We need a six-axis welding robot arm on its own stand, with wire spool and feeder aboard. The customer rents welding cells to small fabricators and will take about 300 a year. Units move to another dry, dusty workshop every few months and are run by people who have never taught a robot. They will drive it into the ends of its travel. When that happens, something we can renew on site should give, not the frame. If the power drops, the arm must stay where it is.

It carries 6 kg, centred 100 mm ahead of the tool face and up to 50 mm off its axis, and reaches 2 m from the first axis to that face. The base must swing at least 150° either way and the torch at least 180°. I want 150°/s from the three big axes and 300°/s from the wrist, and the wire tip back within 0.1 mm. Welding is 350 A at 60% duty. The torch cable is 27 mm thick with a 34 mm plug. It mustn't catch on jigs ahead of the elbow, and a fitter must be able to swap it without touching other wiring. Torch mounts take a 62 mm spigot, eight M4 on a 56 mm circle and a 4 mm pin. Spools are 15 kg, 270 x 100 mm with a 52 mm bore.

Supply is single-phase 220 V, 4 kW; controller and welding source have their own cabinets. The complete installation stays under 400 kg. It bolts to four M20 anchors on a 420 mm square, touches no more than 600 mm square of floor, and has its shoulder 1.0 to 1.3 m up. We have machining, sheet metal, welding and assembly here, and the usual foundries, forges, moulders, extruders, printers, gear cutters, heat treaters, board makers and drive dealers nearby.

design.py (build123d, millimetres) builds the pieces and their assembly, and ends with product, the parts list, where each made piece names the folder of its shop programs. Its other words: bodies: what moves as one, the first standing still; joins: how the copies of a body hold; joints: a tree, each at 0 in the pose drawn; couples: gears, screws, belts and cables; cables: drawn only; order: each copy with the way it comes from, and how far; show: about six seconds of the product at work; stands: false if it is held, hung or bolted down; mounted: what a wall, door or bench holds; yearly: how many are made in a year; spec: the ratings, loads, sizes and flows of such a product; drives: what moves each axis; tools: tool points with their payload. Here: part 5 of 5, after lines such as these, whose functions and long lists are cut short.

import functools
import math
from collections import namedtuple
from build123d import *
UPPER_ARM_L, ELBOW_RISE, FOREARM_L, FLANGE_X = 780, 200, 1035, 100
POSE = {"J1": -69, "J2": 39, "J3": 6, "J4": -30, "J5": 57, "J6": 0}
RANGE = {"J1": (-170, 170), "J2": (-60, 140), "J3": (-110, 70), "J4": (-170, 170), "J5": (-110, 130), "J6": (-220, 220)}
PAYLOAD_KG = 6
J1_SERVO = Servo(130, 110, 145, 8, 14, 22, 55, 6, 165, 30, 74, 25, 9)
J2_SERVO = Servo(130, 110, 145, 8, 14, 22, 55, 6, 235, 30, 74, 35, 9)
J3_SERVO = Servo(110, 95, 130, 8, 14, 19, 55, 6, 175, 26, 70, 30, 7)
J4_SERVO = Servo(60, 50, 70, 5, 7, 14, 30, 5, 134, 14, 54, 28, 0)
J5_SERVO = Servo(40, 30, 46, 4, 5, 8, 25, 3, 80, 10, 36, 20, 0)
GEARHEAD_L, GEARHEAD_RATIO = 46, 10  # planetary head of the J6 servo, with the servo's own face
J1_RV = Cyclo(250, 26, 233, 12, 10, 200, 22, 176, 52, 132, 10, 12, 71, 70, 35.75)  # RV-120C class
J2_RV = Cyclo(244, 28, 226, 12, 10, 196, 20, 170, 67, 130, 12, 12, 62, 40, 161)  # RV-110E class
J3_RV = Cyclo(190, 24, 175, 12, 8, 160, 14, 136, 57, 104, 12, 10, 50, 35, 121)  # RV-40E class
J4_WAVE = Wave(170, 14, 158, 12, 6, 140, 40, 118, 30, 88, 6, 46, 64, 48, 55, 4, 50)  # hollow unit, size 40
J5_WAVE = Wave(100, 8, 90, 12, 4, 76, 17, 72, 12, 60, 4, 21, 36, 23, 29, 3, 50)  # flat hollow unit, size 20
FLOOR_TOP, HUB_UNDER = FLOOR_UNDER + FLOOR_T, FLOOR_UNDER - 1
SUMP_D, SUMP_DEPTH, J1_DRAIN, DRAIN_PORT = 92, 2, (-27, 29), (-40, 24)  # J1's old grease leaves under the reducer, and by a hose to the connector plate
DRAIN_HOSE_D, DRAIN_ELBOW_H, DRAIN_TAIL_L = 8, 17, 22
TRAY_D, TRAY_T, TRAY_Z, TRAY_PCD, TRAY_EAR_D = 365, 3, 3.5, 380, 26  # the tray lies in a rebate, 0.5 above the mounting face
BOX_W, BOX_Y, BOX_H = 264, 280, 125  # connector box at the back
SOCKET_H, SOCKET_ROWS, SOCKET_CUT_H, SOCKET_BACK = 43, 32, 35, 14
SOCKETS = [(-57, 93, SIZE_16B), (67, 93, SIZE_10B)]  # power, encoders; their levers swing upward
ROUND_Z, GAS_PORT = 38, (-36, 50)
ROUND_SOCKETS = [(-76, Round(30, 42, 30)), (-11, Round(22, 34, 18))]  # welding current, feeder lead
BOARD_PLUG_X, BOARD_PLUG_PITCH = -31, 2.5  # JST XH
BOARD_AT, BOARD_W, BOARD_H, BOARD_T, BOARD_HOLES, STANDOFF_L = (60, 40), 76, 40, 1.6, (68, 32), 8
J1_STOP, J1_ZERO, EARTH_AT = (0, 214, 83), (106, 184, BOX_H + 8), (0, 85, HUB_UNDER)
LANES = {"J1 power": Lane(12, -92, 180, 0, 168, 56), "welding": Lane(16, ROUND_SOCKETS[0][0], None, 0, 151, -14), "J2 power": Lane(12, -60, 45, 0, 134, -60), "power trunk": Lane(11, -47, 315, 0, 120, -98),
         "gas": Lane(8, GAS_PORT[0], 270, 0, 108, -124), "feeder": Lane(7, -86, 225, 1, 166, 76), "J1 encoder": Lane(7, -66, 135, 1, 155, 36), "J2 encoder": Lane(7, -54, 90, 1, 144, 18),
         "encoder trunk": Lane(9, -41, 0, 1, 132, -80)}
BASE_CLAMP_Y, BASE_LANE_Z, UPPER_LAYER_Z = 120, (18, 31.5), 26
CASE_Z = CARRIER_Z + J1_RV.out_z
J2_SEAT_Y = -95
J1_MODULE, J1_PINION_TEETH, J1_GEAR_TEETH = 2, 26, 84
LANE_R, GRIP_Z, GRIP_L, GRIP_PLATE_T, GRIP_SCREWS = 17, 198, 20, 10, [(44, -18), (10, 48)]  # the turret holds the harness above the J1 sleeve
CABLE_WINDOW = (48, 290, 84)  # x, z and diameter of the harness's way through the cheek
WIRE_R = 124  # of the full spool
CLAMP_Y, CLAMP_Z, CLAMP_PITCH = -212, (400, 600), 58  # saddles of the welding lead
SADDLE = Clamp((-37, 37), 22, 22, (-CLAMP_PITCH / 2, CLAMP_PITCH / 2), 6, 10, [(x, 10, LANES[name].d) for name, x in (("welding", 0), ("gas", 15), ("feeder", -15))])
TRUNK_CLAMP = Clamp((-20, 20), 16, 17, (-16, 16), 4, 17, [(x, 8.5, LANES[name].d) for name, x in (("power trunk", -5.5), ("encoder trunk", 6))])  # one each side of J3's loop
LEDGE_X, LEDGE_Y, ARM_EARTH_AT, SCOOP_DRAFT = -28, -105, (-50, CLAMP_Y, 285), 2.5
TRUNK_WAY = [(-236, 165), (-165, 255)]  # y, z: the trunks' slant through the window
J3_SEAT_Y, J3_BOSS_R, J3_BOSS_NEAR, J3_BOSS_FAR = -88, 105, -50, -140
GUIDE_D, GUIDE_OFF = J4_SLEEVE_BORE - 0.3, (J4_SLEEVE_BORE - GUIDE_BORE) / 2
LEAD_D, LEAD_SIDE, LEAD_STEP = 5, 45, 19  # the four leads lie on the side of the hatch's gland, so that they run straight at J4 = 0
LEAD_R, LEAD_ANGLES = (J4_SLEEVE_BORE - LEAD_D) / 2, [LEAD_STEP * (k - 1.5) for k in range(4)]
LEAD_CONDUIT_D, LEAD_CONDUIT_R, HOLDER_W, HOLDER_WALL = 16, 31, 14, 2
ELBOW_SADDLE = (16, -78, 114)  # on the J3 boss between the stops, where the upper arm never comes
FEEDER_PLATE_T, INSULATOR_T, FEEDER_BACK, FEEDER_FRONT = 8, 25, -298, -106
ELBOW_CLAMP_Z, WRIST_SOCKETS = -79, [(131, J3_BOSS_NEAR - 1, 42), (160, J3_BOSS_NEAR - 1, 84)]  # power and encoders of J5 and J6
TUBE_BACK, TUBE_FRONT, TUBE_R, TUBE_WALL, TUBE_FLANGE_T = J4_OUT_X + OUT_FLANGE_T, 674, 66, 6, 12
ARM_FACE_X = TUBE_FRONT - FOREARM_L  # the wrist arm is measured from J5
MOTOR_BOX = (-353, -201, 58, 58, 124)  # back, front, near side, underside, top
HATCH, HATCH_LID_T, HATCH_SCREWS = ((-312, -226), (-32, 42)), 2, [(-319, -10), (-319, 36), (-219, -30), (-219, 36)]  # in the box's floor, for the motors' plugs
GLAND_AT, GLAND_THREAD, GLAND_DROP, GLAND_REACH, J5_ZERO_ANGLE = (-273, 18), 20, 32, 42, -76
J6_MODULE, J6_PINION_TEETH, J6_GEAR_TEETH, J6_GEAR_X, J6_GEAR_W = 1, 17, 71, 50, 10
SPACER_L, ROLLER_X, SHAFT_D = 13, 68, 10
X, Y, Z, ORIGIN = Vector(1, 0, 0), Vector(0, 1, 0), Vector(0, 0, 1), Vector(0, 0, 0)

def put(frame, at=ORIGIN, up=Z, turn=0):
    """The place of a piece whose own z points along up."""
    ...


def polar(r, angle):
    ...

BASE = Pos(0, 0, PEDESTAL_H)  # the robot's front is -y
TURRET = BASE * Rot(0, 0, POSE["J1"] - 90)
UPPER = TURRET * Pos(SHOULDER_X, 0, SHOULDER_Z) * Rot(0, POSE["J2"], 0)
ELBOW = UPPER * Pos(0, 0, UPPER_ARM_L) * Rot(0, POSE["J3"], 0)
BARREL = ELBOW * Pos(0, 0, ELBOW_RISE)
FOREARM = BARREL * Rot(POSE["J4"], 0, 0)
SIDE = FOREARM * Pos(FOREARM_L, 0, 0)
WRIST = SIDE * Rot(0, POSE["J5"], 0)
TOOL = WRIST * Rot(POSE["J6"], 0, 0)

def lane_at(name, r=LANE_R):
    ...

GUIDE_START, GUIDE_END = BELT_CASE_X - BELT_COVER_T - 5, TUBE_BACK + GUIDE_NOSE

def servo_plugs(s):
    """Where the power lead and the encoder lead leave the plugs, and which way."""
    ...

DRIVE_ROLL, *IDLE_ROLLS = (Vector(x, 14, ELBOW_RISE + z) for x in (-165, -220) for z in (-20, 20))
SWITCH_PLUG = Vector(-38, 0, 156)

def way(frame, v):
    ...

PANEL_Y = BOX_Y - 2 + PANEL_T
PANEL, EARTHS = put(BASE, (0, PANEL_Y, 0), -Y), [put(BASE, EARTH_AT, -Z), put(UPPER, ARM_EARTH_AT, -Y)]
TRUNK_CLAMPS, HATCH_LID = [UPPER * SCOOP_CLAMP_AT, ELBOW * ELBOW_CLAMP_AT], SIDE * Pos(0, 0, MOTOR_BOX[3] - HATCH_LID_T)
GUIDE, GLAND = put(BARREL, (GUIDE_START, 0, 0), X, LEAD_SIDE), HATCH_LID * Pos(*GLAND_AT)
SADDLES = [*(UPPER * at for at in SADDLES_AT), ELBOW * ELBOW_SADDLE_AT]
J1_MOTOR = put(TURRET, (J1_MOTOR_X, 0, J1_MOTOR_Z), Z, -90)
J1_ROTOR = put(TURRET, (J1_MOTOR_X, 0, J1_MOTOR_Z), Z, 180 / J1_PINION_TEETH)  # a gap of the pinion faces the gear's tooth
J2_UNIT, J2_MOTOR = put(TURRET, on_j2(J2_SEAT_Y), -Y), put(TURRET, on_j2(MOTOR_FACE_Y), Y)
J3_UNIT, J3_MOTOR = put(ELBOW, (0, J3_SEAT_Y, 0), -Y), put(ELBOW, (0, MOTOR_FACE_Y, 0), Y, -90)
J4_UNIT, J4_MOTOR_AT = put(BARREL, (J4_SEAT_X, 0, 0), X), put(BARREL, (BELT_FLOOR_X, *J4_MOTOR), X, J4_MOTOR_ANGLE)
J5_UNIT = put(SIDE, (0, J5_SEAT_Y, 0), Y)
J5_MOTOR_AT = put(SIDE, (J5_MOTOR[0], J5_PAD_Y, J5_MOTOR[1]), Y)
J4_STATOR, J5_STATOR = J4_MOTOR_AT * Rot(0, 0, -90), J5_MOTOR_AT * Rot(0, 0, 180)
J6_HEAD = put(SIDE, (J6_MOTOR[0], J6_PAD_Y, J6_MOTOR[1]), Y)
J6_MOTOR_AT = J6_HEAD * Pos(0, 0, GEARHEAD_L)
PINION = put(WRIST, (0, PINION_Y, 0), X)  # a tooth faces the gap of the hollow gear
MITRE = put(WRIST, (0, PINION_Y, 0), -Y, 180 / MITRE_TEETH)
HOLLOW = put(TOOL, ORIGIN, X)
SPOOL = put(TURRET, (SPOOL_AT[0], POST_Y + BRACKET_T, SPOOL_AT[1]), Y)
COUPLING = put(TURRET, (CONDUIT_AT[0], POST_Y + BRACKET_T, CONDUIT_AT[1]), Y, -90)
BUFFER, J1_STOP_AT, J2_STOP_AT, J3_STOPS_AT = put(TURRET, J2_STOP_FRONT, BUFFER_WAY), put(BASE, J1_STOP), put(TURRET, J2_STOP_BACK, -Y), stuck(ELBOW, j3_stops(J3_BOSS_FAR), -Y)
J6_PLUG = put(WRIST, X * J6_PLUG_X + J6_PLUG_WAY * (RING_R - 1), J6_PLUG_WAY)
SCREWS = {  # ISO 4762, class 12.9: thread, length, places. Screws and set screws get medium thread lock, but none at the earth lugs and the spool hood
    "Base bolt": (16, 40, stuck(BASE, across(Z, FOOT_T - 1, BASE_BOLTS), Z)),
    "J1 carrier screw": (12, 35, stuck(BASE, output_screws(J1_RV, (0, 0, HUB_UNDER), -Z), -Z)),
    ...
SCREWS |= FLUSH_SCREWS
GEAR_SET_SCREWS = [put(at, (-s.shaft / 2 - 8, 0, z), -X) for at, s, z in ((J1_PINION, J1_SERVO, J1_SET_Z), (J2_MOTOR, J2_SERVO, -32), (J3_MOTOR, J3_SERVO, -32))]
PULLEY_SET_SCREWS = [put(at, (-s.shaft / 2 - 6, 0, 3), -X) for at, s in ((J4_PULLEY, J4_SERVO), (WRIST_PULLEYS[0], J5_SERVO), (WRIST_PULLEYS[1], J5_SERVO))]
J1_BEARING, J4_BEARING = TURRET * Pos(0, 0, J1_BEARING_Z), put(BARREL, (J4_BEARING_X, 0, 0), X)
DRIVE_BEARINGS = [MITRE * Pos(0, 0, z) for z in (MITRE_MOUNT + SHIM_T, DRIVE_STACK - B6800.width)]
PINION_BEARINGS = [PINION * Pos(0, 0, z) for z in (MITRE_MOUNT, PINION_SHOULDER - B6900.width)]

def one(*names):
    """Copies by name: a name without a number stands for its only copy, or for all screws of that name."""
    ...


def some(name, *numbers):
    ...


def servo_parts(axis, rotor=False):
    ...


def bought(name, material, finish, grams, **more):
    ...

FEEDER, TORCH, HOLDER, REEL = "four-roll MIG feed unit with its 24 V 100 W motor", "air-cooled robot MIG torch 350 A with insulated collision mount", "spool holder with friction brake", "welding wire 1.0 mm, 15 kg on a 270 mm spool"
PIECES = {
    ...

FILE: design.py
    "Feeder front knob": bought(FEEDER, "PA6", "dark grey plastic", 30), "Feeder rear knob": bought(FEEDER, "PA6", "dark grey plastic", 30),
    "Feeder socket": bought(FEEDER, "brass", "#77756a paint", 500), "Gas valve": bought(FEEDER, "brass", "black plastic", 250),
    "Torch mount": bought(TORCH, "aluminium", "#2e2e30 paint", 450), "Torch body": bought(TORCH, "aluminium", "#8d8983 paint", 800), "Torch neck": bought(TORCH, "brass", "dark grey paint", 150), "Torch nozzle": bought(TORCH, "copper", "copper", 90),
}

BODIES = {
    "base": one("Base"),
    "turret": one("Turret", "Window grommet", "Motor O-ring", "J1 O-ring", "J2 O-ring", "J1 reducer case", "J1 bearing outer ring", "J1 seal", *servo_parts("J1"), "J2 reducer case", "J2 seal", *servo_parts("J2"), "Spool bracket", "Spool spindle", "Spool hood", "Conduit coupling",
                  "J1 case screw", "J1 motor screw", "J2 case screw", "J2 motor screw", "Spool bracket screw", "Spool hub screw", "Coupling screw")
    + one("Stop buffer", "J2 stop pin", "Stop sleeve-2", "Grip plate", "Grip plate screw", "Harness grip", "Hood screw") + some("Hood washer", 1, 2, 3, 4) + some("Grease plug", 1, 2, 3),
    "J1 centre gear": one("J1 centre gear", "J1 reducer input", "J1 bearing inner ring", "J1 gear screw"),
    "J1 rotor": one("J1 motor rotor", "J1 pinion", "Gear set screw-1"),
    "J2 rotor": one("J2 motor rotor", "J2 reducer input gear", "Gear set screw-2"),
    "spool": one("Spool drum", "Spool nut", "Spool", "Welding wire"),
    "upper arm": one("Upper arm", "J2 reducer carrier", "J3 reducer carrier", "J2 carrier screw", "J3 carrier screw", "Cable saddle-1", "Cable saddle-2", *some("Saddle screw", 1, 2, 3, 4),
                     "Carrier O-ring-2", "J3 carrier O-ring", "Arm grommet", "Grease plug-5", "Grease plug-6", "Earth lug-2", "Earth screw-2", "Trunk clamp-1", *some("Trunk clamp screw", 1, 2)),
    "elbow": one("Elbow housing", "J3 O-ring", "J3 reducer case", "J3 seal", *servo_parts("J3"), *some("Wrist socket", 1, 2), "J4 reducer case", "J4 bearing outer ring", "J4 motor plate", *servo_parts("J4"), "J4 belt", "Belt cover", "J4 cable sleeve",
                 "Feeder plate", "Feeder insulator", *some("Feeder washer", 1, 2, 3, 4), "Feeder frame", "Feeder motor", "Feeder front knob", "Feeder rear knob", "Feeder socket", "Gas valve", "Grease plug-4", "J3 case screw", "J3 motor screw",
                 "J4 case screw", "J4 motor screw", "J4 plate screw", "Belt cover screw", "J4 sleeve screw, thread lock", "Wrist socket screw", "Feeder plate screw", "Feeder screw", "Insulator screw")
    + one("Torch cable guide", "Guide screw, thread lock", "Conduit holder", "Trunk clamp-2", "Cable saddle-3") + some("Trunk clamp screw", 3, 4) + some("Saddle screw", 5, 6) + some("J3 stop pin", 1, 2) + some("J3 stop sleeve", 1, 2),
    "feed roll": one("Feeder roll"),
    "J3 rotor": one("J3 motor rotor", "J3 reducer input gear", "Gear set screw-3"),
    "J4 pulley": one("J4 pulley shaft", "J4 reducer input", "J4 bearing inner ring", "J4 input screw"),
    "J4 rotor": one("J4 motor rotor", "J4 motor pulley", "Set screw-1"),
    "forearm": one("J4 reducer output", "J4 output flange", "Forearm tube", "Wrist arm", "Side cover", "Wrist motor plate-1", "Wrist motor plate-2", *servo_parts("J5"), *servo_parts("J6"), "J6 gearhead case", "J5 belt", "J6 belt",
                   "J5 reducer case", "J4 output screw", "Tube screw", "Wrist arm screw", "J5 case screw", "J5 motor screw", "J6 motor screw", "Wrist plate screw", "Side cover screw", "Forearm liner", "Hatch lid", "Hatch gland", "Gland nut", "Hatch screw", *some("Tube dowel", 1, 2)),
    "J5 pulley": one("J5 pulley", "J5 reducer input", "Drive bearing outer ring-2", "J5 input screw"),
    "J5 rotor": one("J5 motor rotor", "Wrist motor pulley-1", "Set screw-2"),
    "J6 gearhead": one("J6 gearhead output", "Wrist motor pulley-2", "Set screw-3"),
    "J6 rotor": one("J6 motor rotor"),
    "wrist": one("Wrist body", "J5 reducer output", "J5 adapter", "Drive bearing outer ring-1", "Outer spacer", "Eccentric sleeve", "Sleeve set screw", "Pinion shim", "J6 grease plug", "Bevel cap", "Ring seal", "J6 bearing outer ring", "Bearing cap", "Flange seal", "J5 output screw",
                 "Bevel cap screw", "Bearing cap screw") + some("Pinion bearing outer ring", 1, 2),
    "J6 drive shaft": one("J6 drive shaft", "J6 pulley", "Pulley key", "Drive shim", "Drive spacer", "Drive shaft washer", "Drive shaft screw, thread lock", "Mitre gear-1", "Mitre pin-1") + some("Drive bearing inner ring", 1, 2),
    "J6 pinion": one("J6 pinion shaft", "Inner spacer", "Mitre gear-2", "Mitre pin-2") + some("Pinion bearing inner ring", 1, 2),
    "flange": one("Tool flange", "J6 gear shaft", "J6 cable bush", "J6 bearing inner ring", "Tool pin", "Torch mount", "Torch body", "Torch neck", "Torch nozzle", "Flange clamp screw", "Torch screw"),
}


def hinge(name, on, moves, frame, axis=Z, **more):
    limits = {"range": [end - POSE[name] for end in RANGE[name]]} if name in RANGE else {}
    return {"name": name, "type": "hinge", "on": on, "moves": moves, "at": list(frame.position), "axis": list(way(frame, axis)), **limits, **more}


def couple(follows, drive, a, b, **more):
    return {"follows": follows, "drive": drive, "between": one(a, b), **more}


def drive(joint, rated, peak, speed, **more):
    return {"joint": joint, "by": one(f"{joint} motor stator", f"{joint} motor rotor"), "rated": rated, "peak": peak, "speed": speed, "brake": True, **more}


def step(*names, frame=Location(), by=None, travel=60):
    """Puts the copies on, coming from the side that by points to."""
    return {"put": one(*names), **({"from": list(way(frame, by)), "travel": travel} if by is not None else {})}


def screwed(name, *numbers):
    m, length, places = SCREWS[name]
    return step(*(some(name, *numbers) or [name]), frame=places[numbers[0] - 1 if numbers else 0], by=Z, travel=length + 5)


def screwed_from_aside(name, frame, axis):
    """Screws round an axis that are set into their holes from the side."""
    m, length, places = SCREWS[name]
    axis = way(frame, axis)
    outward = [(at.position - frame.position).cross(axis).cross(-axis).normalized() for at in places]
    return [{"put": some(name, k + 1), "path": [list(way(at, Z) * (length + 15)), list(outward[k] * 80)]} for k, at in enumerate(places)]


def o_ringed(axis):
    return {"put": one(f"{axis} O-ring"), "in_place": "opened"}  # stretched over the pilot into its groove


def group(name, *steps):
    return {"group": name, "steps": list(steps)}


def rings(piece, k=1):
    return f"{piece} outer ring-{k}", f"{piece} inner ring-{k}"


def stopped(pin, sleeve, at):
    return step(pin, frame=at, by=Z, travel=90), step(sleeve, frame=at, by=Z, travel=35)


def main_drive(axis, at, k):
    """A servo with its input gear."""
    gear = "J1 pinion" if axis == "J1" else f"{axis} reducer input gear"
    return group(f"{axis} drive", step(*servo_parts(axis, True)), step(gear, frame=at, by=-Z, travel=70), step(f"Gear set screw-{k}", frame=GEAR_SET_SCREWS[k - 1], by=Z, travel=20))


def wrist_drive(axis, at, k, *more):
    return group(f"{axis} drive", step(*servo_parts(axis, True), *more), step(f"Wrist motor plate-{k}", frame=at, by=-Z, travel=40), *screwed_from_aside(f"{axis} motor screw", at, Z),
                 step(f"Wrist motor pulley-{k}", frame=at, by=-Z, travel=30), step(f"Set screw-{k + 1}", frame=PULLEY_SET_SCREWS[k], by=Z, travel=15))


def belted(name):
    return {"put": one(name), "in_place": "threaded"}  # slid onto its pulleys while the motor plate is slack


# Each cable is laid in at the step of the clamp or grip that holds it, which is slit or split and goes round it; the harness comes with its plugs and the panel's inserts.
ORDER = [  # the pedestal is ground, drilled and painted after its welding
    step("Pedestal foot"), step("Pedestal column", by=Z), step(*some("Pedestal gusset", 1, 2, 3, 4), by=Z), step("Pedestal top", by=Z), step(*some("Base dowel", 1, 2), by=Z),
    group("J1 reducer", step("J1 reducer case", "J1 reducer carrier", "J1 reducer input"), o_ringed("J1"), step("J1 centre gear", by=Z), screwed("J1 gear screw"), step(*rings("J1 bearing"), by=Z)),
    group("panel", step("Connector plate"), step("Power socket", "Encoder socket", "Welding socket", "Feeder lead socket", "Gas coupling", "Grease outlet", by=Y), screwed("Socket screw")),
    group("battery", step("Battery lid"), step(*some("Standoff", 1, 2, 3, 4), by=-Y), step("Battery board", by=-Y), screwed("Board screw")),
    group("foot", step("Base"), *stopped("J1 stop pin", "Stop sleeve-1", J1_STOP_AT), step("Carrier O-ring-1", by=Z, travel=130), step("Earth lug-1", by=-Z), screwed("Earth screw", 1)),
    group("first axis", step("Turret"), step("J1 seal", by=-Z, travel=100), step("@J1 reducer", by=-Z, travel=100), screwed("J1 case screw"), step("@foot", by=-Z, travel=130), screwed("J1 carrier screw"),
          step("Sleeve O-ring", by=-Z), step("J1 cable sleeve", by=-Z, travel=200), screwed("J1 sleeve screw"), step("J1 sleeve liner", by=-Z, travel=200), step("Drain elbow", by=-Z),
          step("Grip plate", by=Z, travel=30), screwed("Grip plate screw"), step("@panel", by=Y), screwed("Panel screw"), step("Base clamp", by=-Z), screwed("Base clamp screw"), step("Harness grip", by=Z, travel=30),
          step("Cable tray", by=-Z), screwed("Tray screw")),
    step("@first axis", by=Z), *screwed_from_aside("Base bolt", BASE, Z), step("@battery", by=Y), screwed("Battery lid screw"),
    step("Window grommet", frame=TURRET, by=-Y), step(*some("Grease plug", 1, 2), "Motor O-ring", by=Z, travel=220), main_drive("J1", J1_ROTOR, 1), step("@J1 drive", by=Z, travel=300), screwed("J1 motor screw"),
    step("Stop buffer", frame=BUFFER, by=Z, travel=30), *stopped("J2 stop pin", "Stop sleeve-2", J2_STOP_AT),
    group("J2 reducer", step("J2 reducer case", "J2 reducer carrier"), o_ringed("J2")), group("J3 reducer", step("J3 reducer case", "J3 reducer carrier"), o_ringed("J3")),
    step("@J2 reducer", frame=TURRET, by=-Y, travel=110), screwed("J2 case screw"), step("J2 seal", "Grease plug-3", frame=TURRET, by=Y),
    main_drive("J2", J2_MOTOR, 2), step("@J2 drive", frame=TURRET, by=Y, travel=130), screwed("J2 motor screw"),
    group("upper arm", step("Upper arm"), step("Carrier O-ring-2", "J3 carrier O-ring", frame=UPPER, by=Y, travel=70), step("Arm grommet", *some("Grease plug", 5, 6), "Earth lug-2", frame=UPPER, by=-Y),
          screwed("Earth screw", 2), step("Trunk clamp-1", frame=TRUNK_CLAMPS[0], by=Z, travel=20), screwed("Trunk clamp screw", 1, 2)),
    step("@upper arm", frame=TURRET, by=-Y), screwed("J2 carrier screw"),
    main_drive("J3", J3_MOTOR, 3),
    group("J4 pulley", step("J4 pulley shaft"), step(*rings("J4 bearing"), frame=ELBOW, by=X, travel=100)),
    group("J4 drive", step(*servo_parts("J4", True)), step("J4 motor plate", frame=ELBOW, by=-X), screwed("J4 motor screw"), step("J4 motor pulley", frame=ELBOW, by=-X), step("Set screw-1", frame=PULLEY_SET_SCREWS[0], by=Z, travel=20)),

    group("elbow", step("Elbow housing"), step("@J3 reducer", frame=ELBOW, by=-Y, travel=100), screwed("J3 case screw"),
          *stopped("J3 stop pin-1", "J3 stop sleeve-1", J3_STOPS_AT[0]), *stopped("J3 stop pin-2", "J3 stop sleeve-2", J3_STOPS_AT[1]),
          step("J3 seal", "Grease plug-4", *some("Wrist socket", 1, 2), frame=ELBOW, by=Y, travel=120), screwed("Wrist socket screw"),
          step("J4 reducer case", "J4 reducer output", "J4 reducer input", frame=ELBOW, by=X), screwed("J4 case screw"), step("@J4 pulley", frame=ELBOW, by=-X, travel=130), screwed("J4 input screw"),
          step("@J4 drive", frame=ELBOW, by=-X, travel=200), belted("J4 belt"), screwed("J4 plate screw"), step("Belt cover", frame=ELBOW, by=-X, travel=20), screwed("Belt cover screw"),
          step("J4 cable sleeve", frame=ELBOW, by=-X, travel=220), screwed("J4 sleeve screw, thread lock"), step("Torch cable guide", frame=ELBOW, by=-X, travel=280), screwed("Guide screw, thread lock"),
          step("@J3 drive", frame=ELBOW, by=Y, travel=150), screwed("J3 motor screw")),
    step("@elbow", frame=ELBOW, by=Y, travel=120), screwed("J3 carrier screw"), step(*some("Cable saddle", 1, 2), frame=UPPER, by=-Y), screwed("Saddle screw", 1, 2, 3, 4),
    step("Cable saddle-3", frame=ELBOW, by=Z), screwed("Saddle screw", 5, 6),
    step("Trunk clamp-2", frame=ELBOW, by=Y, travel=30), screwed("Trunk clamp screw", 3, 4),
    step("J4 output flange", frame=ELBOW, by=X), screwed("J4 output screw"), step("Tube dowel-1", "Conduit holder", frame=ELBOW, by=X, travel=20), step("Forearm tube", frame=ELBOW, by=X, travel=70), *screwed_from_aside("Tube screw", FOREARM, X),
    step("Forearm liner", frame=ELBOW, by=X, travel=410),
    group("pinion", step("J6 pinion shaft"), step(*rings("Pinion bearing", 2), frame=WRIST, by=-X), step("Inner spacer", "Outer spacer", frame=WRIST, by=-X), step(*rings("Pinion bearing", 1), frame=WRIST, by=-X),
          step("Eccentric sleeve", frame=WRIST, by=-X), step("Mitre gear-2", frame=WRIST, by=-X), step("Mitre pin-2", frame=PINION, by=X, travel=25), step("Pinion shim", frame=WRIST, by=X, travel=25)),
    group("hollow shaft", step("J6 gear shaft"), step(*rings("J6 bearing"), frame=WRIST, by=X), step("J6 cable bush", frame=WRIST, by=X, travel=70), step("Tool flange", frame=WRIST, by=X), screwed("Flange clamp screw"), step("Tool pin", frame=WRIST, by=X)),
    group("cap", step("Bearing cap"), step("Flange seal", frame=WRIST, by=-X)),
    group("wrist", step("Wrist body"), step("@pinion", frame=WRIST, by=-X, travel=100), step("Ring seal", frame=WRIST, by=X, travel=70),
          step("@hollow shaft", frame=WRIST, by=X, travel=70), step("@cap", frame=WRIST, by=X), screwed("Bearing cap screw"), step("Sleeve set screw", frame=WRIST, by=-Y, travel=15),
          step("J6 grease plug", frame=J6_PLUG, by=Z, travel=15), step("Bevel cap", frame=WRIST, by=-X), screwed("Bevel cap screw")),
    group("drive shaft", step("J6 drive shaft"), step("Mitre gear-1", frame=WRIST, by=Y), step("Mitre pin-1", frame=MITRE, by=X, travel=25), step("Drive shim", frame=WRIST, by=-Y, travel=70)),
    group("adapter", step("J5 adapter"), step(*rings("Drive bearing", 1), frame=WRIST, by=Y, travel=20)),
    wrist_drive("J5", J5_MOTOR_AT, 1), wrist_drive("J6", J6_HEAD, 2, "J6 gearhead case", "J6 gearhead output"),
    group("wrist arm", step("Wrist arm"), step("J5 reducer case", "J5 reducer output", "J5 reducer input", frame=SIDE, by=Y), screwed("J5 case screw"), step("J5 pulley", frame=SIDE, by=-Y), screwed("J5 input screw"),
          step("@adapter", frame=SIDE, by=Y, travel=30), step("@drive shaft", frame=SIDE, by=Y, travel=90), step("Drive spacer", frame=SIDE, by=-Y), step(*rings("Drive bearing", 2), frame=SIDE, by=-Y),
          {"put": one("Pulley key"), "path": [list(way(MITRE, X) * 2.2), list(way(MITRE, Z) * 30)]}, step("J6 pulley", frame=SIDE, by=-Y), step("Drive shaft washer", frame=SIDE, by=-Y), screwed("Drive shaft screw, thread lock"),
          step("@wrist", frame=SIDE, by=Y), screwed("J5 output screw"), step("@J5 drive", frame=SIDE, by=-Y, travel=130), belted("J5 belt"), screwed("Wrist plate screw", 1, 2, 3),
          step("@J6 drive", frame=SIDE, by=-Y, travel=170), belted("J6 belt"), screwed("Wrist plate screw", 4, 5, 6), step("Side cover", frame=SIDE, by=-Y), screwed("Side cover screw"),
          step("Tube dowel-2", frame=SIDE, by=-X, travel=20)),
    step("@wrist arm", frame=SIDE, by=X), *screwed_from_aside("Wrist arm screw", FOREARM, X),
    group("hatch", step("Hatch lid"), step("Hatch gland", frame=SIDE, by=-Z, travel=15), step("Gland nut", frame=SIDE, by=Z, travel=15)), step("@hatch", frame=SIDE, by=-Z, travel=20), screwed("Hatch screw"),
    step("Torch mount", "Torch body", "Torch neck", "Torch nozzle", frame=TOOL, by=X), *screwed_from_aside("Torch screw", TOOL, X),
    group("feeder", step("Feeder frame", "Feeder motor", "Feeder roll", "Feeder front knob", "Feeder rear knob", "Feeder socket", "Gas valve"), step("Feeder insulator", frame=ELBOW, by=-Z), step(*some("Feeder washer", 1, 2, 3, 4), frame=ELBOW, by=-Z), screwed("Feeder screw")),
    step("Feeder plate", frame=ELBOW, by=Z, travel=20), screwed("Feeder plate screw"), step("@feeder", frame=ELBOW, by=Z, travel=120), screwed("Insulator screw"),
    step("Spool bracket", frame=TURRET, by=Y), screwed("Spool bracket screw"), step("Conduit coupling", frame=TURRET, by=Y), screwed("Coupling screw"),
    step("Spool spindle", "Spool drum", frame=TURRET, by=Y), screwed("Spool hub screw"), step("Spool hood", frame=TURRET, by=Y, travel=160), step(*some("Hood washer", 1, 2, 3, 4), frame=TURRET, by=Y), screwed("Hood screw"),
    step("Spool", "Welding wire", frame=TURRET, by=Y, travel=130), step("Spool nut", frame=TURRET, by=Y),
]

PRESSED = [
    ("Base dowel-1", "Pedestal top"), ("Base dowel-2", "Pedestal top"), ("J1 seal", "Turret"), ("J2 seal", "Turret"), ("J3 seal", "Elbow housing"), ("Ring seal", "Wrist body"), ("Flange seal", "Bearing cap"),
    ("J1 bearing inner ring", "J1 centre gear"), ("J4 bearing inner ring", "J4 pulley shaft"),
    ("Pinion bearing inner ring-1", "J6 pinion shaft"), ("Pinion bearing inner ring-2", "J6 pinion shaft"), ("Tube dowel-1", "J4 output flange"), ("Tube dowel-2", "Wrist arm"),
    ("J1 stop pin", "Base"), ("J2 stop pin", "Turret"), ("Stop sleeve-1", "J1 stop pin"), ("Stop sleeve-2", "J2 stop pin"),
    *(pair for k in (1, 2) for pair in ((f"J3 stop pin-{k}", "Elbow housing"), (f"J3 stop sleeve-{k}", f"J3 stop pin-{k}"))),
    ("Mitre pin-1", "J6 drive shaft"), ("Mitre pin-2", "J6 pinion shaft"), ("Tool pin", "Tool flange"),
    ("Harness grip", "Grip plate"), ("J1 sleeve liner", "J1 cable sleeve"), ("Forearm liner", "Forearm tube"), ("Conduit holder", "Torch cable guide"), ("Window grommet", "Turret"),
]
BONDED = [("J1 bearing outer ring", "Turret"), ("J4 bearing outer ring", "Elbow housing"), ("Drive bearing outer ring-1", "J5 adapter"), ("Drive bearing outer ring-2", "J5 pulley"),
          *((f"Pinion bearing outer ring-{k}", "Eccentric sleeve") for k in (1, 2))]  # slid in on medium retaining compound
WELDED = [("Pedestal column", "Pedestal foot"), ("Pedestal column", "Pedestal top"), *((f"Pedestal gusset-{k}", other) for k in range(1, 5) for other in ("Pedestal column", "Pedestal foot"))]  # MAG fillets

# Supply: the cabinet takes 220 V single phase, 4 kVA, and holds the six drives; it is left out, and the cables end at the base's sockets.
#   310 V motor rails, one from each drive, by the power socket (16 A a pole, two poles a phase for J1 to J3; 39 of its 40 poles with the brakes):
#     J1 12 A (30 A peak) and J2 16 A (32 A peak), 0.6 N m/A and 165 V at top speed, each on 4 x 2.5 mm2; J3 6 A (18 A peak) on 1 mm2, J4 2.8 A (8.4 A peak) on 0.5 mm2,
#     J5 and J6 1.1 A (3.3 A peak) on 0.25 mm2, by the power trunk. Both trunks branch behind the elbow's clamp: to the plugs of J3 and J4, and to a wrist socket each (12 poles).
#   The cabinet's breaker and each drive's current limit guard these rails. Earth: the power socket's own contact bonds the panel, a wire the base and pedestal,
#     a branch of the power trunk's earth core the upper arm, and the earth core of each motor lead that motor and its link.
#   24 V 5 A brake rail from the cabinet, one output a brake (0.9 A at J1 and J2, 0.7 A at J3, 0.3 A at J4 to J6), a pair in each motor's power lead.
#   5 V 0.2 A and an RS-485 pair for each encoder from its drive, by the encoder socket, the encoder trunk and the encoder leads; the encoders report the winding temperature.
#   3.6 V from the battery board in the base, by the encoder socket, keeps the six turn counts with the mains off.
#   24 V 5 A for the feeder's motor and gas valve from the welding source, by the feeder lead and its own socket, which also take the torch's collision switch to both stop channels (8 of 10 poles).
#   Welding current, 350 A at 60 % (270 A root mean square), and gas: welding socket and gas coupling, 70 mm2 lead (355 A lasting) and hose, insulated feeder, torch cable. It never crosses a bearing.
#   Stop buttons, fence switch and enabling switch lie in two channels in the cabinet; either one opens the drives' contactor and the brake rail, and ends the arc.
def on(body, frame, *points):
    return [(body, (frame * Pos(Vector(p))).position) for p in points]


def cable(d, *runs, finish="black rubber", bend=4):
    """A cable from corner to corner, bent at each with bend diameters' radius, or the most that there is room for."""
    bodies, points = zip(*(corner for run in runs for corner in run))
    legs = [b - a for a, b in zip(points, points[1:])]
    turns = [0, *(math.tan(math.radians(a.get_angle(b)) / 2) for a, b in zip(legs, legs[1:])), 0]
    through = [(bodies[0], points[0], legs[0])]
    for k in range(1, len(legs)):
        r = min(bend * d, *(legs[j].length / (turns[j] + turns[j + 1] + 1e-9) for j in (k - 1, k)))
        a, b = legs[k - 1].normalized(), legs[k].normalized()
        middle = [(bodies[k], points[k] + (b - a).normalized() * r * (math.hypot(1, turns[k]) - 1), a + b)] if turns[k] > 0.5 else []
        through += [(bodies[k], points[k] - a * r * turns[k], a), *middle, (bodies[k], points[k] + b * r * turns[k], b)]
    through.append((bodies[-1], points[-1], legs[-1]))
    kept = [t for t, before in zip(through, [None] + through) if before is None or (t[1] - before[1]).length > 1]
    return {"d": d, "finish": finish, "through": [[body, list(p), list(v.normalized())] for body, p, v in kept]}


def from_panel(name):
    """From the back of a socket to the base's clamp. The encoder and feeder leads cross over the others, under the stop pin."""
    x, z, back = LANES[name].x, BASE_LANE_Z[LANES[name].layer], PANEL_Y - SOCKET_BACK
    if name in ENCODER_LEADS:
        u, far, near = ENCODER_LEADS[name]
        return [(u, back, ENCODER_Z), (u, back - 32, ENCODER_Z), (u, far, UPPER_LAYER_Z), (x, near, z)]
    if name == "feeder":
        return [(ROUND_SOCKETS[1][0], back, ROUND_Z), (ROUND_SOCKETS[1][0], back - 48, z), (x, BASE_CLAMP_Y + 46, z)]
    if name in ("welding", "gas"):
        port = ROUND_Z if name == "welding" else GAS_PORT[1]
        return [(x, back, port), (x, back - 14, port), (x, back - 54, z)]
    return [(x, back, POWER_Z), (x, back - 37, POWER_Z), (x, back - 37, z)]


def through_j1(name):
    """Through the base's clamp, round the tray in a loose coil, in to the axis and up the J1 sleeve to the turret's grip.
    The bundle is laid straight at J1 = 0. It is robot cable, made for 360 degrees a metre each way."""
    d, x, _, layer, r, end = LANES[name]
    (v, u), high, low = lane_at(name), BASE_LANE_Z[layer], TRAY_Z + d / 2 + 0.2
    count = round((end - COIL_START) / 28)
    coil = [(*polar(r, COIL_START + (end - COIL_START) * k / count), UPPER_LAYER_Z if layer else low) for k in range(count + 1)]
    run = on("base", BASE, *from_panel(name), (x, BASE_CLAMP_Y - 56 - x / 3, high), *coil, (u, -v, UPPER_LAYER_Z if name == "J2 encoder" else low))  # that one rides over the welding lead
    return run + on("turret", TURRET, (*lane_at(name), GRIP_Z - 4))


def harness(name, *runs, **more):
    return cable(LANES[name].d, through_j1(name), *runs, bend=3.2, **more)


def above_grip(name, z, *more):
    return on("turret", TURRET, (*lane_at(name), z), *more)


def at_plug(body, at, s, k, clear):
    """The last two corners of a servo's power lead (0) or encoder lead (1)."""
    p, out = servo_plugs(s)[k]
    return on(body, at, p + out * clear, p)


def round_shoulder(lane, window, k):
    """Out through the cheek's window and in a free loop past the shoulder, the k-th of the bundle."""
    x, z = CABLE_WINDOW[0] + window[0], CABLE_WINDOW[1] + window[1]
    out = Vector(-5, -9, -2) * k
    return on("turret", TURRET, (*lane_at(lane), z), (x, -66, z), (x, -232 + out.Y, z)) + on("upper arm", TURRET, *(Vector(p) + out for p in ((276, -230, 420), (308, -230, 540))))


def inside_arm(k):
    """A trunk through the arm's grommet, up the arm to the clamp in its scoop, and in a free loop of 350 to the elbow's clamp; J3's ends ask for 275."""
    u, h, _ = TRUNK_CLAMP.lanes[k]
    a, b = (Vector(1.5 * u, *p) for p in TRUNK_WAY)
    out, *loop, back = J3_LOOPS[k]
    run = on("upper arm", UPPER, a + (a - b) * (1 - k) / 8, b) + on("upper arm", TRUNK_CLAMPS[0], (u, -50, h - 130), (u, -50, h), (u, out, h))
    return run + on("elbow", ELBOW, *loop, (back, J3_BOSS_NEAR + h, ELBOW_CLAMP_Z - u)) + branch(k)[:1]


def branch(k, *points):
    """From the end of the power trunk (0) or the encoder trunk (1)."""
    u, h, _ = TRUNK_CLAMP.lanes[k]
    return on("elbow", ELBOW, (30, J3_BOSS_NEAR + h, ELBOW_CLAMP_Z - u), *points)


def behind_arm(k):
    """Through the upper arm's saddles, in a free loop over its head, and through the elbow's saddle."""
    x, h, _ = SADDLE.lanes[k]
    y = CLAMP_Y - h
    return on("upper arm", UPPER, (x, y - 4, 300), (x, y, CLAMP_Z[0] - 40), (x, y, CLAMP_Z[1] + 40), (x, y - 80, UPPER_ARM_L)) + on("elbow", SADDLES[2], (x, -200, h), (x, 22, h))


def in_conduit(y=0, z=0):
    """From the holder on the guide's nose along the forearm's wall to the hatch's gland, with a bow that J4's turn takes up; y, z: a lead's place in it."""
    start, shift = Vector(0, *polar(LEAD_CONDUIT_R, LEAD_SIDE)), Vector(0, y, z)
    run = on("elbow", BARREL, *(start + shift + X * x for x in (GUIDE_END - 20, GUIDE_END + 20)))
    return run + on("forearm", SIDE, *(Vector(p) + shift for p in (*CONDUIT_BOW, (ARM_FACE_X - 16, GLAND_AT[1], MOTOR_BOX[3] - HATCH_LID_T - GLAND_DROP))))


def wrist_lead(k, at):
    """From a wrist socket round to the J4 sleeve, along its groove in the guide, through the conduit and up through the hatch."""
    lane, (x, y, z), (u, v) = polar(LEAD_R, LEAD_SIDE + LEAD_ANGLES[k]), WRIST_SOCKETS[1 - k % 2], LEADS_IN_CONDUIT[k]
    z, rise = z + (3 if k < 2 else -3), 53 + 6 * k
    run = on("elbow", ELBOW, (x, y + 70, z), (x, rise, z), (58, rise, 46)) + on("elbow", BARREL, (38, rise, lane[1] + (rise - lane[0]) * 0.6), (38, *lane), (TUBE_BACK + 6, *lane))
    end = (GLAND.inverse() * at * Pos(servo_plugs(J5_SERVO)[1 - k % 2][0])).position
    return cable(LEAD_D, run, in_conduit(u, v), on("forearm", GLAND, (-v, u, v - GLAND_DROP), (-v, u, 11), (-v, end.Y, end.Z), end), bend=5.4)


TORCH_SLACK, TORCH_LANE = [(-606, -62, 20), (-526, -4, -50), (-428, 70, 0), (-334, -42, -4)], polar(-GUIDE_OFF, LEAD_SIDE)
CONDUIT_BOW, LEADS_IN_CONDUIT = [(-580, -34, 44), (-500, 46, 15)], [(2.6, -2.6), (-2.6, -2.6), (2.6, 2.6), (-2.6, 2.6)]
COIL_START, ENCODER_LEADS = -188, {"J1 encoder": (54, 224, 160), "J2 encoder": (66, 214, 152), "encoder trunk": (79, 204, 146)}
J4_LEADS = [((62, -20, -46), (94, 2, -14), (176, 64, 80)), ((74, -36, -82), (104, -6, -18), (178, 28, 72))]
J3_LOOPS = [(70, (-44, 26, -66), (-116, 36, -2), -92), (104, (-66, 20, -74), (-112, 34, -24), -102)]  # they lie behind the J3 servo
POWER_Z, ENCODER_Z = (z for _, z, _ in SOCKETS)
CABLES = [
    harness("J1 power", above_grip("J1 power", 240), at_plug("turret", J1_MOTOR, J1_SERVO, 0, 40), finish="#d9651f rubber"),  # with the brake's pair, as in all power leads
    harness("J1 encoder", above_grip("J1 encoder", 240, (-26, 50, 300)), at_plug("turret", J1_MOTOR, J1_SERVO, 1, 45)),
    harness("J2 power", above_grip("J2 power", 250, (110, 50, 320), (135, 72, 398)), at_plug("turret", J2_MOTOR, J2_SERVO, 0, 40)[1:]),
    harness("J2 encoder", above_grip("J2 encoder", 240, (-28, 86, 295), (-28, 112, 402)), at_plug("turret", J2_MOTOR, J2_SERVO, 1, 45)),
    harness("power trunk", round_shoulder("power trunk", (16, -14), 1.2), inside_arm(0)),  # J3 to J6
    harness("encoder trunk", round_shoulder("encoder trunk", (24, 4), 0), inside_arm(1)),
    harness("welding", round_shoulder("welding", (0, 12), 3.8), behind_arm(0), on("elbow", ELBOW, (ELBOW_SADDLE[0], 0, 124), (-80, 0, 124), (-80, 0, ELBOW_RISE - 13))),
    harness("gas", round_shoulder("gas", (-4, -10), 2.4), behind_arm(1), on("elbow", ELBOW, (31, 57, 117), (-186, 57, 117)), finish="#27418f rubber"),
    harness("feeder", round_shoulder("feeder", (-20, -4), 5.2), behind_arm(2), on("elbow", ELBOW, (1, -22, 102), (1, 85, 102), (-72, 85, 108), (-150, 142, 122), (-150, 142, 196), (-150, 116, 196))),
    cable(9, branch(0, (92, -14, -66), (92, 25, 0)), at_plug("elbow", J3_MOTOR, J3_SERVO, 0, 0)[1:], finish="light grey rubber"),  # J3 power and brake
    cable(7, branch(1, (90, -8, -88), (125, 135, -45)), at_plug("elbow", J3_MOTOR, J3_SERVO, 1, 38), finish="light grey rubber"),  # J3 encoder
    *(cable(5, branch(k, *run), at_plug("elbow", J4_STATOR, J4_SERVO, k, 24)) for k, run in enumerate(J4_LEADS)),  # J4 power and brake, J4 encoder
    *(cable(7, branch(k, (70 + 10 * k, y + 13, -73 - 12 * k), (x, y + 13, 8 * k - 6), (x, y + 13, z - 26))) for k, (x, y, z) in enumerate(WRIST_SOCKETS)),  # to the wrist sockets
    *(wrist_lead(k, at) for k, at in enumerate((J5_STATOR, J5_STATOR, J6_MOTOR_AT, J6_MOTOR_AT))),  # J5 and J6: encoder, power and brake
    cable(LEAD_CONDUIT_D, in_conduit(), on("forearm", GLAND, (-GLAND_REACH, 0, -GLAND_DROP)), finish="black plastic", bend=6),  # slit corrugated PA12 conduit, 13 inside, round these four; 430 long, of which J4's ends ask for 420
    cable(DRAIN_HOSE_D, on("base", BASE, *((J1_DRAIN[0], y, HUB_UNDER - DRAIN_ELBOW_H) for y in (J1_DRAIN[1] + DRAIN_TAIL_L, BASE_CLAMP_Y + 15)), (J1_DRAIN[0], 156, 14), (J1_DRAIN[0], 228, 14),
                           *((DRAIN_PORT[0], PANEL_Y - SOCKET_BACK - y, DRAIN_PORT[1]) for y in (10, 0))), finish="white plastic"),  # J1's grease drain
    *(cable(2, on("base", BASE, (BOARD_AT[0] + BOARD_PLUG_X, PANEL_Y - 16, BOARD_AT[1] + z), (BOARD_AT[0] + BOARD_PLUG_X, BOX_Y - 35 + z, BOARD_AT[1] + z), (108 - z, BOX_Y - 35 + z, 30 + z), (108 - z, BOX_Y - 35 + z, 84 - z),
                  (88, BOX_Y - 35 + z, 84 - z), (88, PANEL_Y - SOCKET_BACK, 84 - z)), finish=finish)
      for z, finish in ((BOARD_PLUG_PITCH / 2, "red rubber"), (-BOARD_PLUG_PITCH / 2, "black rubber"))),  # battery, plus and minus, slack enough to draw the lid out
    cable(4, on("base", BASE, (-19, PANEL_Y - SOCKET_BACK, 86), (-19, BOX_Y - 28, 86), (0, BOX_Y - 28, EARTH_AT[2] - 2.2), (0, EARTH_AT[1] + 18, EARTH_AT[2] - 2.2)), finish="#9db82a rubber"),  # earth of the base
    cable(4, on("upper arm", UPPER, (1.5 * TRUNK_CLAMP.lanes[0][0] - 5, -226, 178), (ARM_EARTH_AT[0], -222, 205)), on("upper arm", EARTHS[1], (0, -45, 2.2), (0, -18, 2.2)), finish="#9db82a rubber"),  # earth of the upper arm
    cable(6, on("elbow", ELBOW, (-186, 45, 115), (-113, 45, 115), (-98, 40, 160), (-98, 8, 190)), finish="black rubber"),  # gas, from the valve to the torch cable's socket
    cable(4, on("elbow", ELBOW, SWITCH_PLUG + Y * 11, SWITCH_PLUG + Y * 34, (-58, 74, 132), (-70, 85, 110))),  # collision switch, from its plug into the feeder lead
    cable(27, on("elbow", BARREL, (22, 0, 0), (32, 0, 0), (56, *TORCH_LANE), (GUIDE_END + 10, *TORCH_LANE)), on("forearm", SIDE, *TORCH_SLACK, (-255, -18, 6), (-104, -16, 78)), on("wrist", WRIST, (-62, 0, 0)), on("flange", TOOL, (126, 0, 0)),
          finish="#3b3b3c rubber", bend=6),  # torch cable, 1250 long, which J5's ends take at three diameters' radius; the slack lies coiled in the forearm
    cable(11, on("turret", COUPLING, (0, -30, 56), (0, -330, 56)), on("turret", TURRET, (-702, 205, 850), (-330, 180, 1175)), on("elbow", TURRET, (-72, 145, 1400), (200, 105, 1555), (440, 50, 1598)), on("elbow", BARREL, (FEEDER_BACK - 60, 0, 0), (FEEDER_BACK - 6, 0, 0)), bend=60),  # wire conduit, long enough for the arm at full stretch
    cable(1, on("turret", SPOOL, (0, WIRE_R, 56)), on("turret", COUPLING, (0, 22, 56)), finish="copper"),  # welding wire
]

product = {
    "name": "Six-axis hollow-wrist welding robot arm",
    "yearly": 300,
    "pieces": PIECES,
    "bodies": BODIES,
    "joins": [[*one(a, b), "press"] for a, b in PRESSED] + [[*one(a, b), "weld"] for a, b in WELDED] + [[*one(a, b), "glue"] for a, b in BONDED] + [[*one("Arm grommet", "Upper arm"), "snap"]],
    "joints": [  # stop pins and a buffer lie just past the ranges of J1 to J3; the controller alone ends J4 to J6, and keeps the arm off its pedestal
        hinge("J1", "base", "turret", TURRET * Pos(0, 0, CASE_Z)), hinge("J2", "turret", "upper arm", UPPER * Pos(0, J2_SEAT_Y, 0), Y), hinge("J3", "upper arm", "elbow", ELBOW * Pos(0, J3_SEAT_Y, 0), Y),
        hinge("J4", "elbow", "forearm", J4_UNIT), hinge("J5", "forearm", "wrist", J5_UNIT), hinge("J6", "wrist", "flange", HOLLOW * Pos(0, 0, ROLLER_X)),
        hinge("J1 centre gear", "turret", "J1 centre gear", J1_BEARING), hinge("J1 rotor", "turret", "J1 rotor", J1_MOTOR), hinge("J2 rotor", "turret", "J2 rotor", J2_MOTOR), hinge("J3 rotor", "elbow", "J3 rotor", J3_MOTOR),
        hinge("J4 pulley", "elbow", "J4 pulley", J4_BEARING), hinge("J4 rotor", "elbow", "J4 rotor", J4_MOTOR_AT), hinge("J5 pulley", "forearm", "J5 pulley", J5_UNIT), hinge("J5 rotor", "forearm", "J5 rotor", J5_MOTOR_AT),
        hinge("J6 pinion", "wrist", "J6 pinion", PINION_BEARINGS[0]), hinge("J6 drive shaft", "wrist", "J6 drive shaft", DRIVE_BEARINGS[0], -Z), hinge("J6 gearhead", "forearm", "J6 gearhead", J6_HEAD),
        hinge("J6 rotor", "forearm", "J6 rotor", J6_MOTOR_AT),
        hinge("feed roll", "elbow", "feed roll", put(ELBOW, DRIVE_ROLL, Y)),
        hinge("spool", "turret", "spool", SPOOL, holds_by=one("Spool drum", "Spool spindle")),  # the wire pulls it round against the holder's brake
    ],
    "couples": [
        couple("J1 centre gear", "J1", "J1 reducer input", "J1 reducer carrier", ratio=-J1_RV.ratio, unit=True),
        couple("J1 rotor", "J1 centre gear", "J1 pinion", "J1 centre gear", ratio=-J1_GEAR_TEETH / J1_PINION_TEETH),
        couple("J2 rotor", "J2", "J2 reducer input gear", "J2 reducer carrier", ratio=J2_RV.ratio, unit=True),
        couple("J3 rotor", "J3", "J3 reducer input gear", "J3 reducer carrier", ratio=-J3_RV.ratio, unit=True),
        couple("J4 pulley", "J4", "J4 reducer input", "J4 reducer output", ratio=-J4_WAVE.ratio, unit=True),
        couple("J4 rotor", "J4 pulley", "J4 motor pulley", "J4 pulley shaft", belt="J4 belt-1"),
        couple("J5 pulley", "J5", "J5 reducer input", "J5 reducer output", ratio=-J5_WAVE.ratio, unit=True),
        couple("J5 rotor", "J5 pulley", "Wrist motor pulley-1", "J5 pulley", belt="J5 belt-1"),
        couple("J6 pinion", "J6", "J6 pinion shaft", "J6 gear shaft", ratio=-J6_GEAR_TEETH / J6_PINION_TEETH),
        couple("J6 drive shaft", "J6 pinion", "Mitre gear-1", "Mitre gear-2", ratio=1),
        couple("J6 gearhead", "J6 drive shaft", "Wrist motor pulley-2", "J6 pulley", belt="J6 belt-1"),  # J5 turns this pulley too, and the controller takes that off J6's motor
        couple("J6 rotor", "J6 gearhead", "J6 motor rotor", "J6 gearhead output", ratio=GEARHEAD_RATIO, unit=True),
    ],
    "drives": [drive("J1", 600, 1600, 230), drive("J2", 1000, 2400, 170), drive("J3", 380, 1000, 230), drive("J4", 45, 80, 360), drive("J5", 17, 34, 400), drive("J6", 8.5, 12, 560, **{"with": "J5"})],
    "tools": [{"on": "Tool flange-1", "at": list((TOOL * Pos(FLANGE_X, 0, 0)).position), "payload_kg": PAYLOAD_KG}],
    "cables": CABLES,
    "order": ORDER,
    "show": [
        {"move": {"J2": -22, "J3": -12, "J5": 15}, "seconds": 0.8},
        {"move": {"J1": 85, "J4": 30, "J5": -5, "J6": 110}, "seconds": 1.3},
        {"move": {"J2": -6, "J3": 14, "J5": -18}, "seconds": 0.7},
        {"move": {"J1": 100, "J2": 10, "J3": -12, "J4": 50, "J5": 5, "J6": -115, "spool": 120, "feed roll": 760}, "seconds": 1.8, "steady": True},
        {"move": {"J2": -25, "J3": -15}, "seconds": 0.6},
        {"move": {"J1": 0, "J2": 0, "J3": 0, "J4": 0, "J5": 0, "J6": 0}, "seconds": 1.3},
    ],
    "stands": False,
    "mounted": ["Pedestal foot-1"],  # by four M20 floor anchors of the site
    "spec": {"grams": 350000, "volts": 220, "watts": 4000},
}
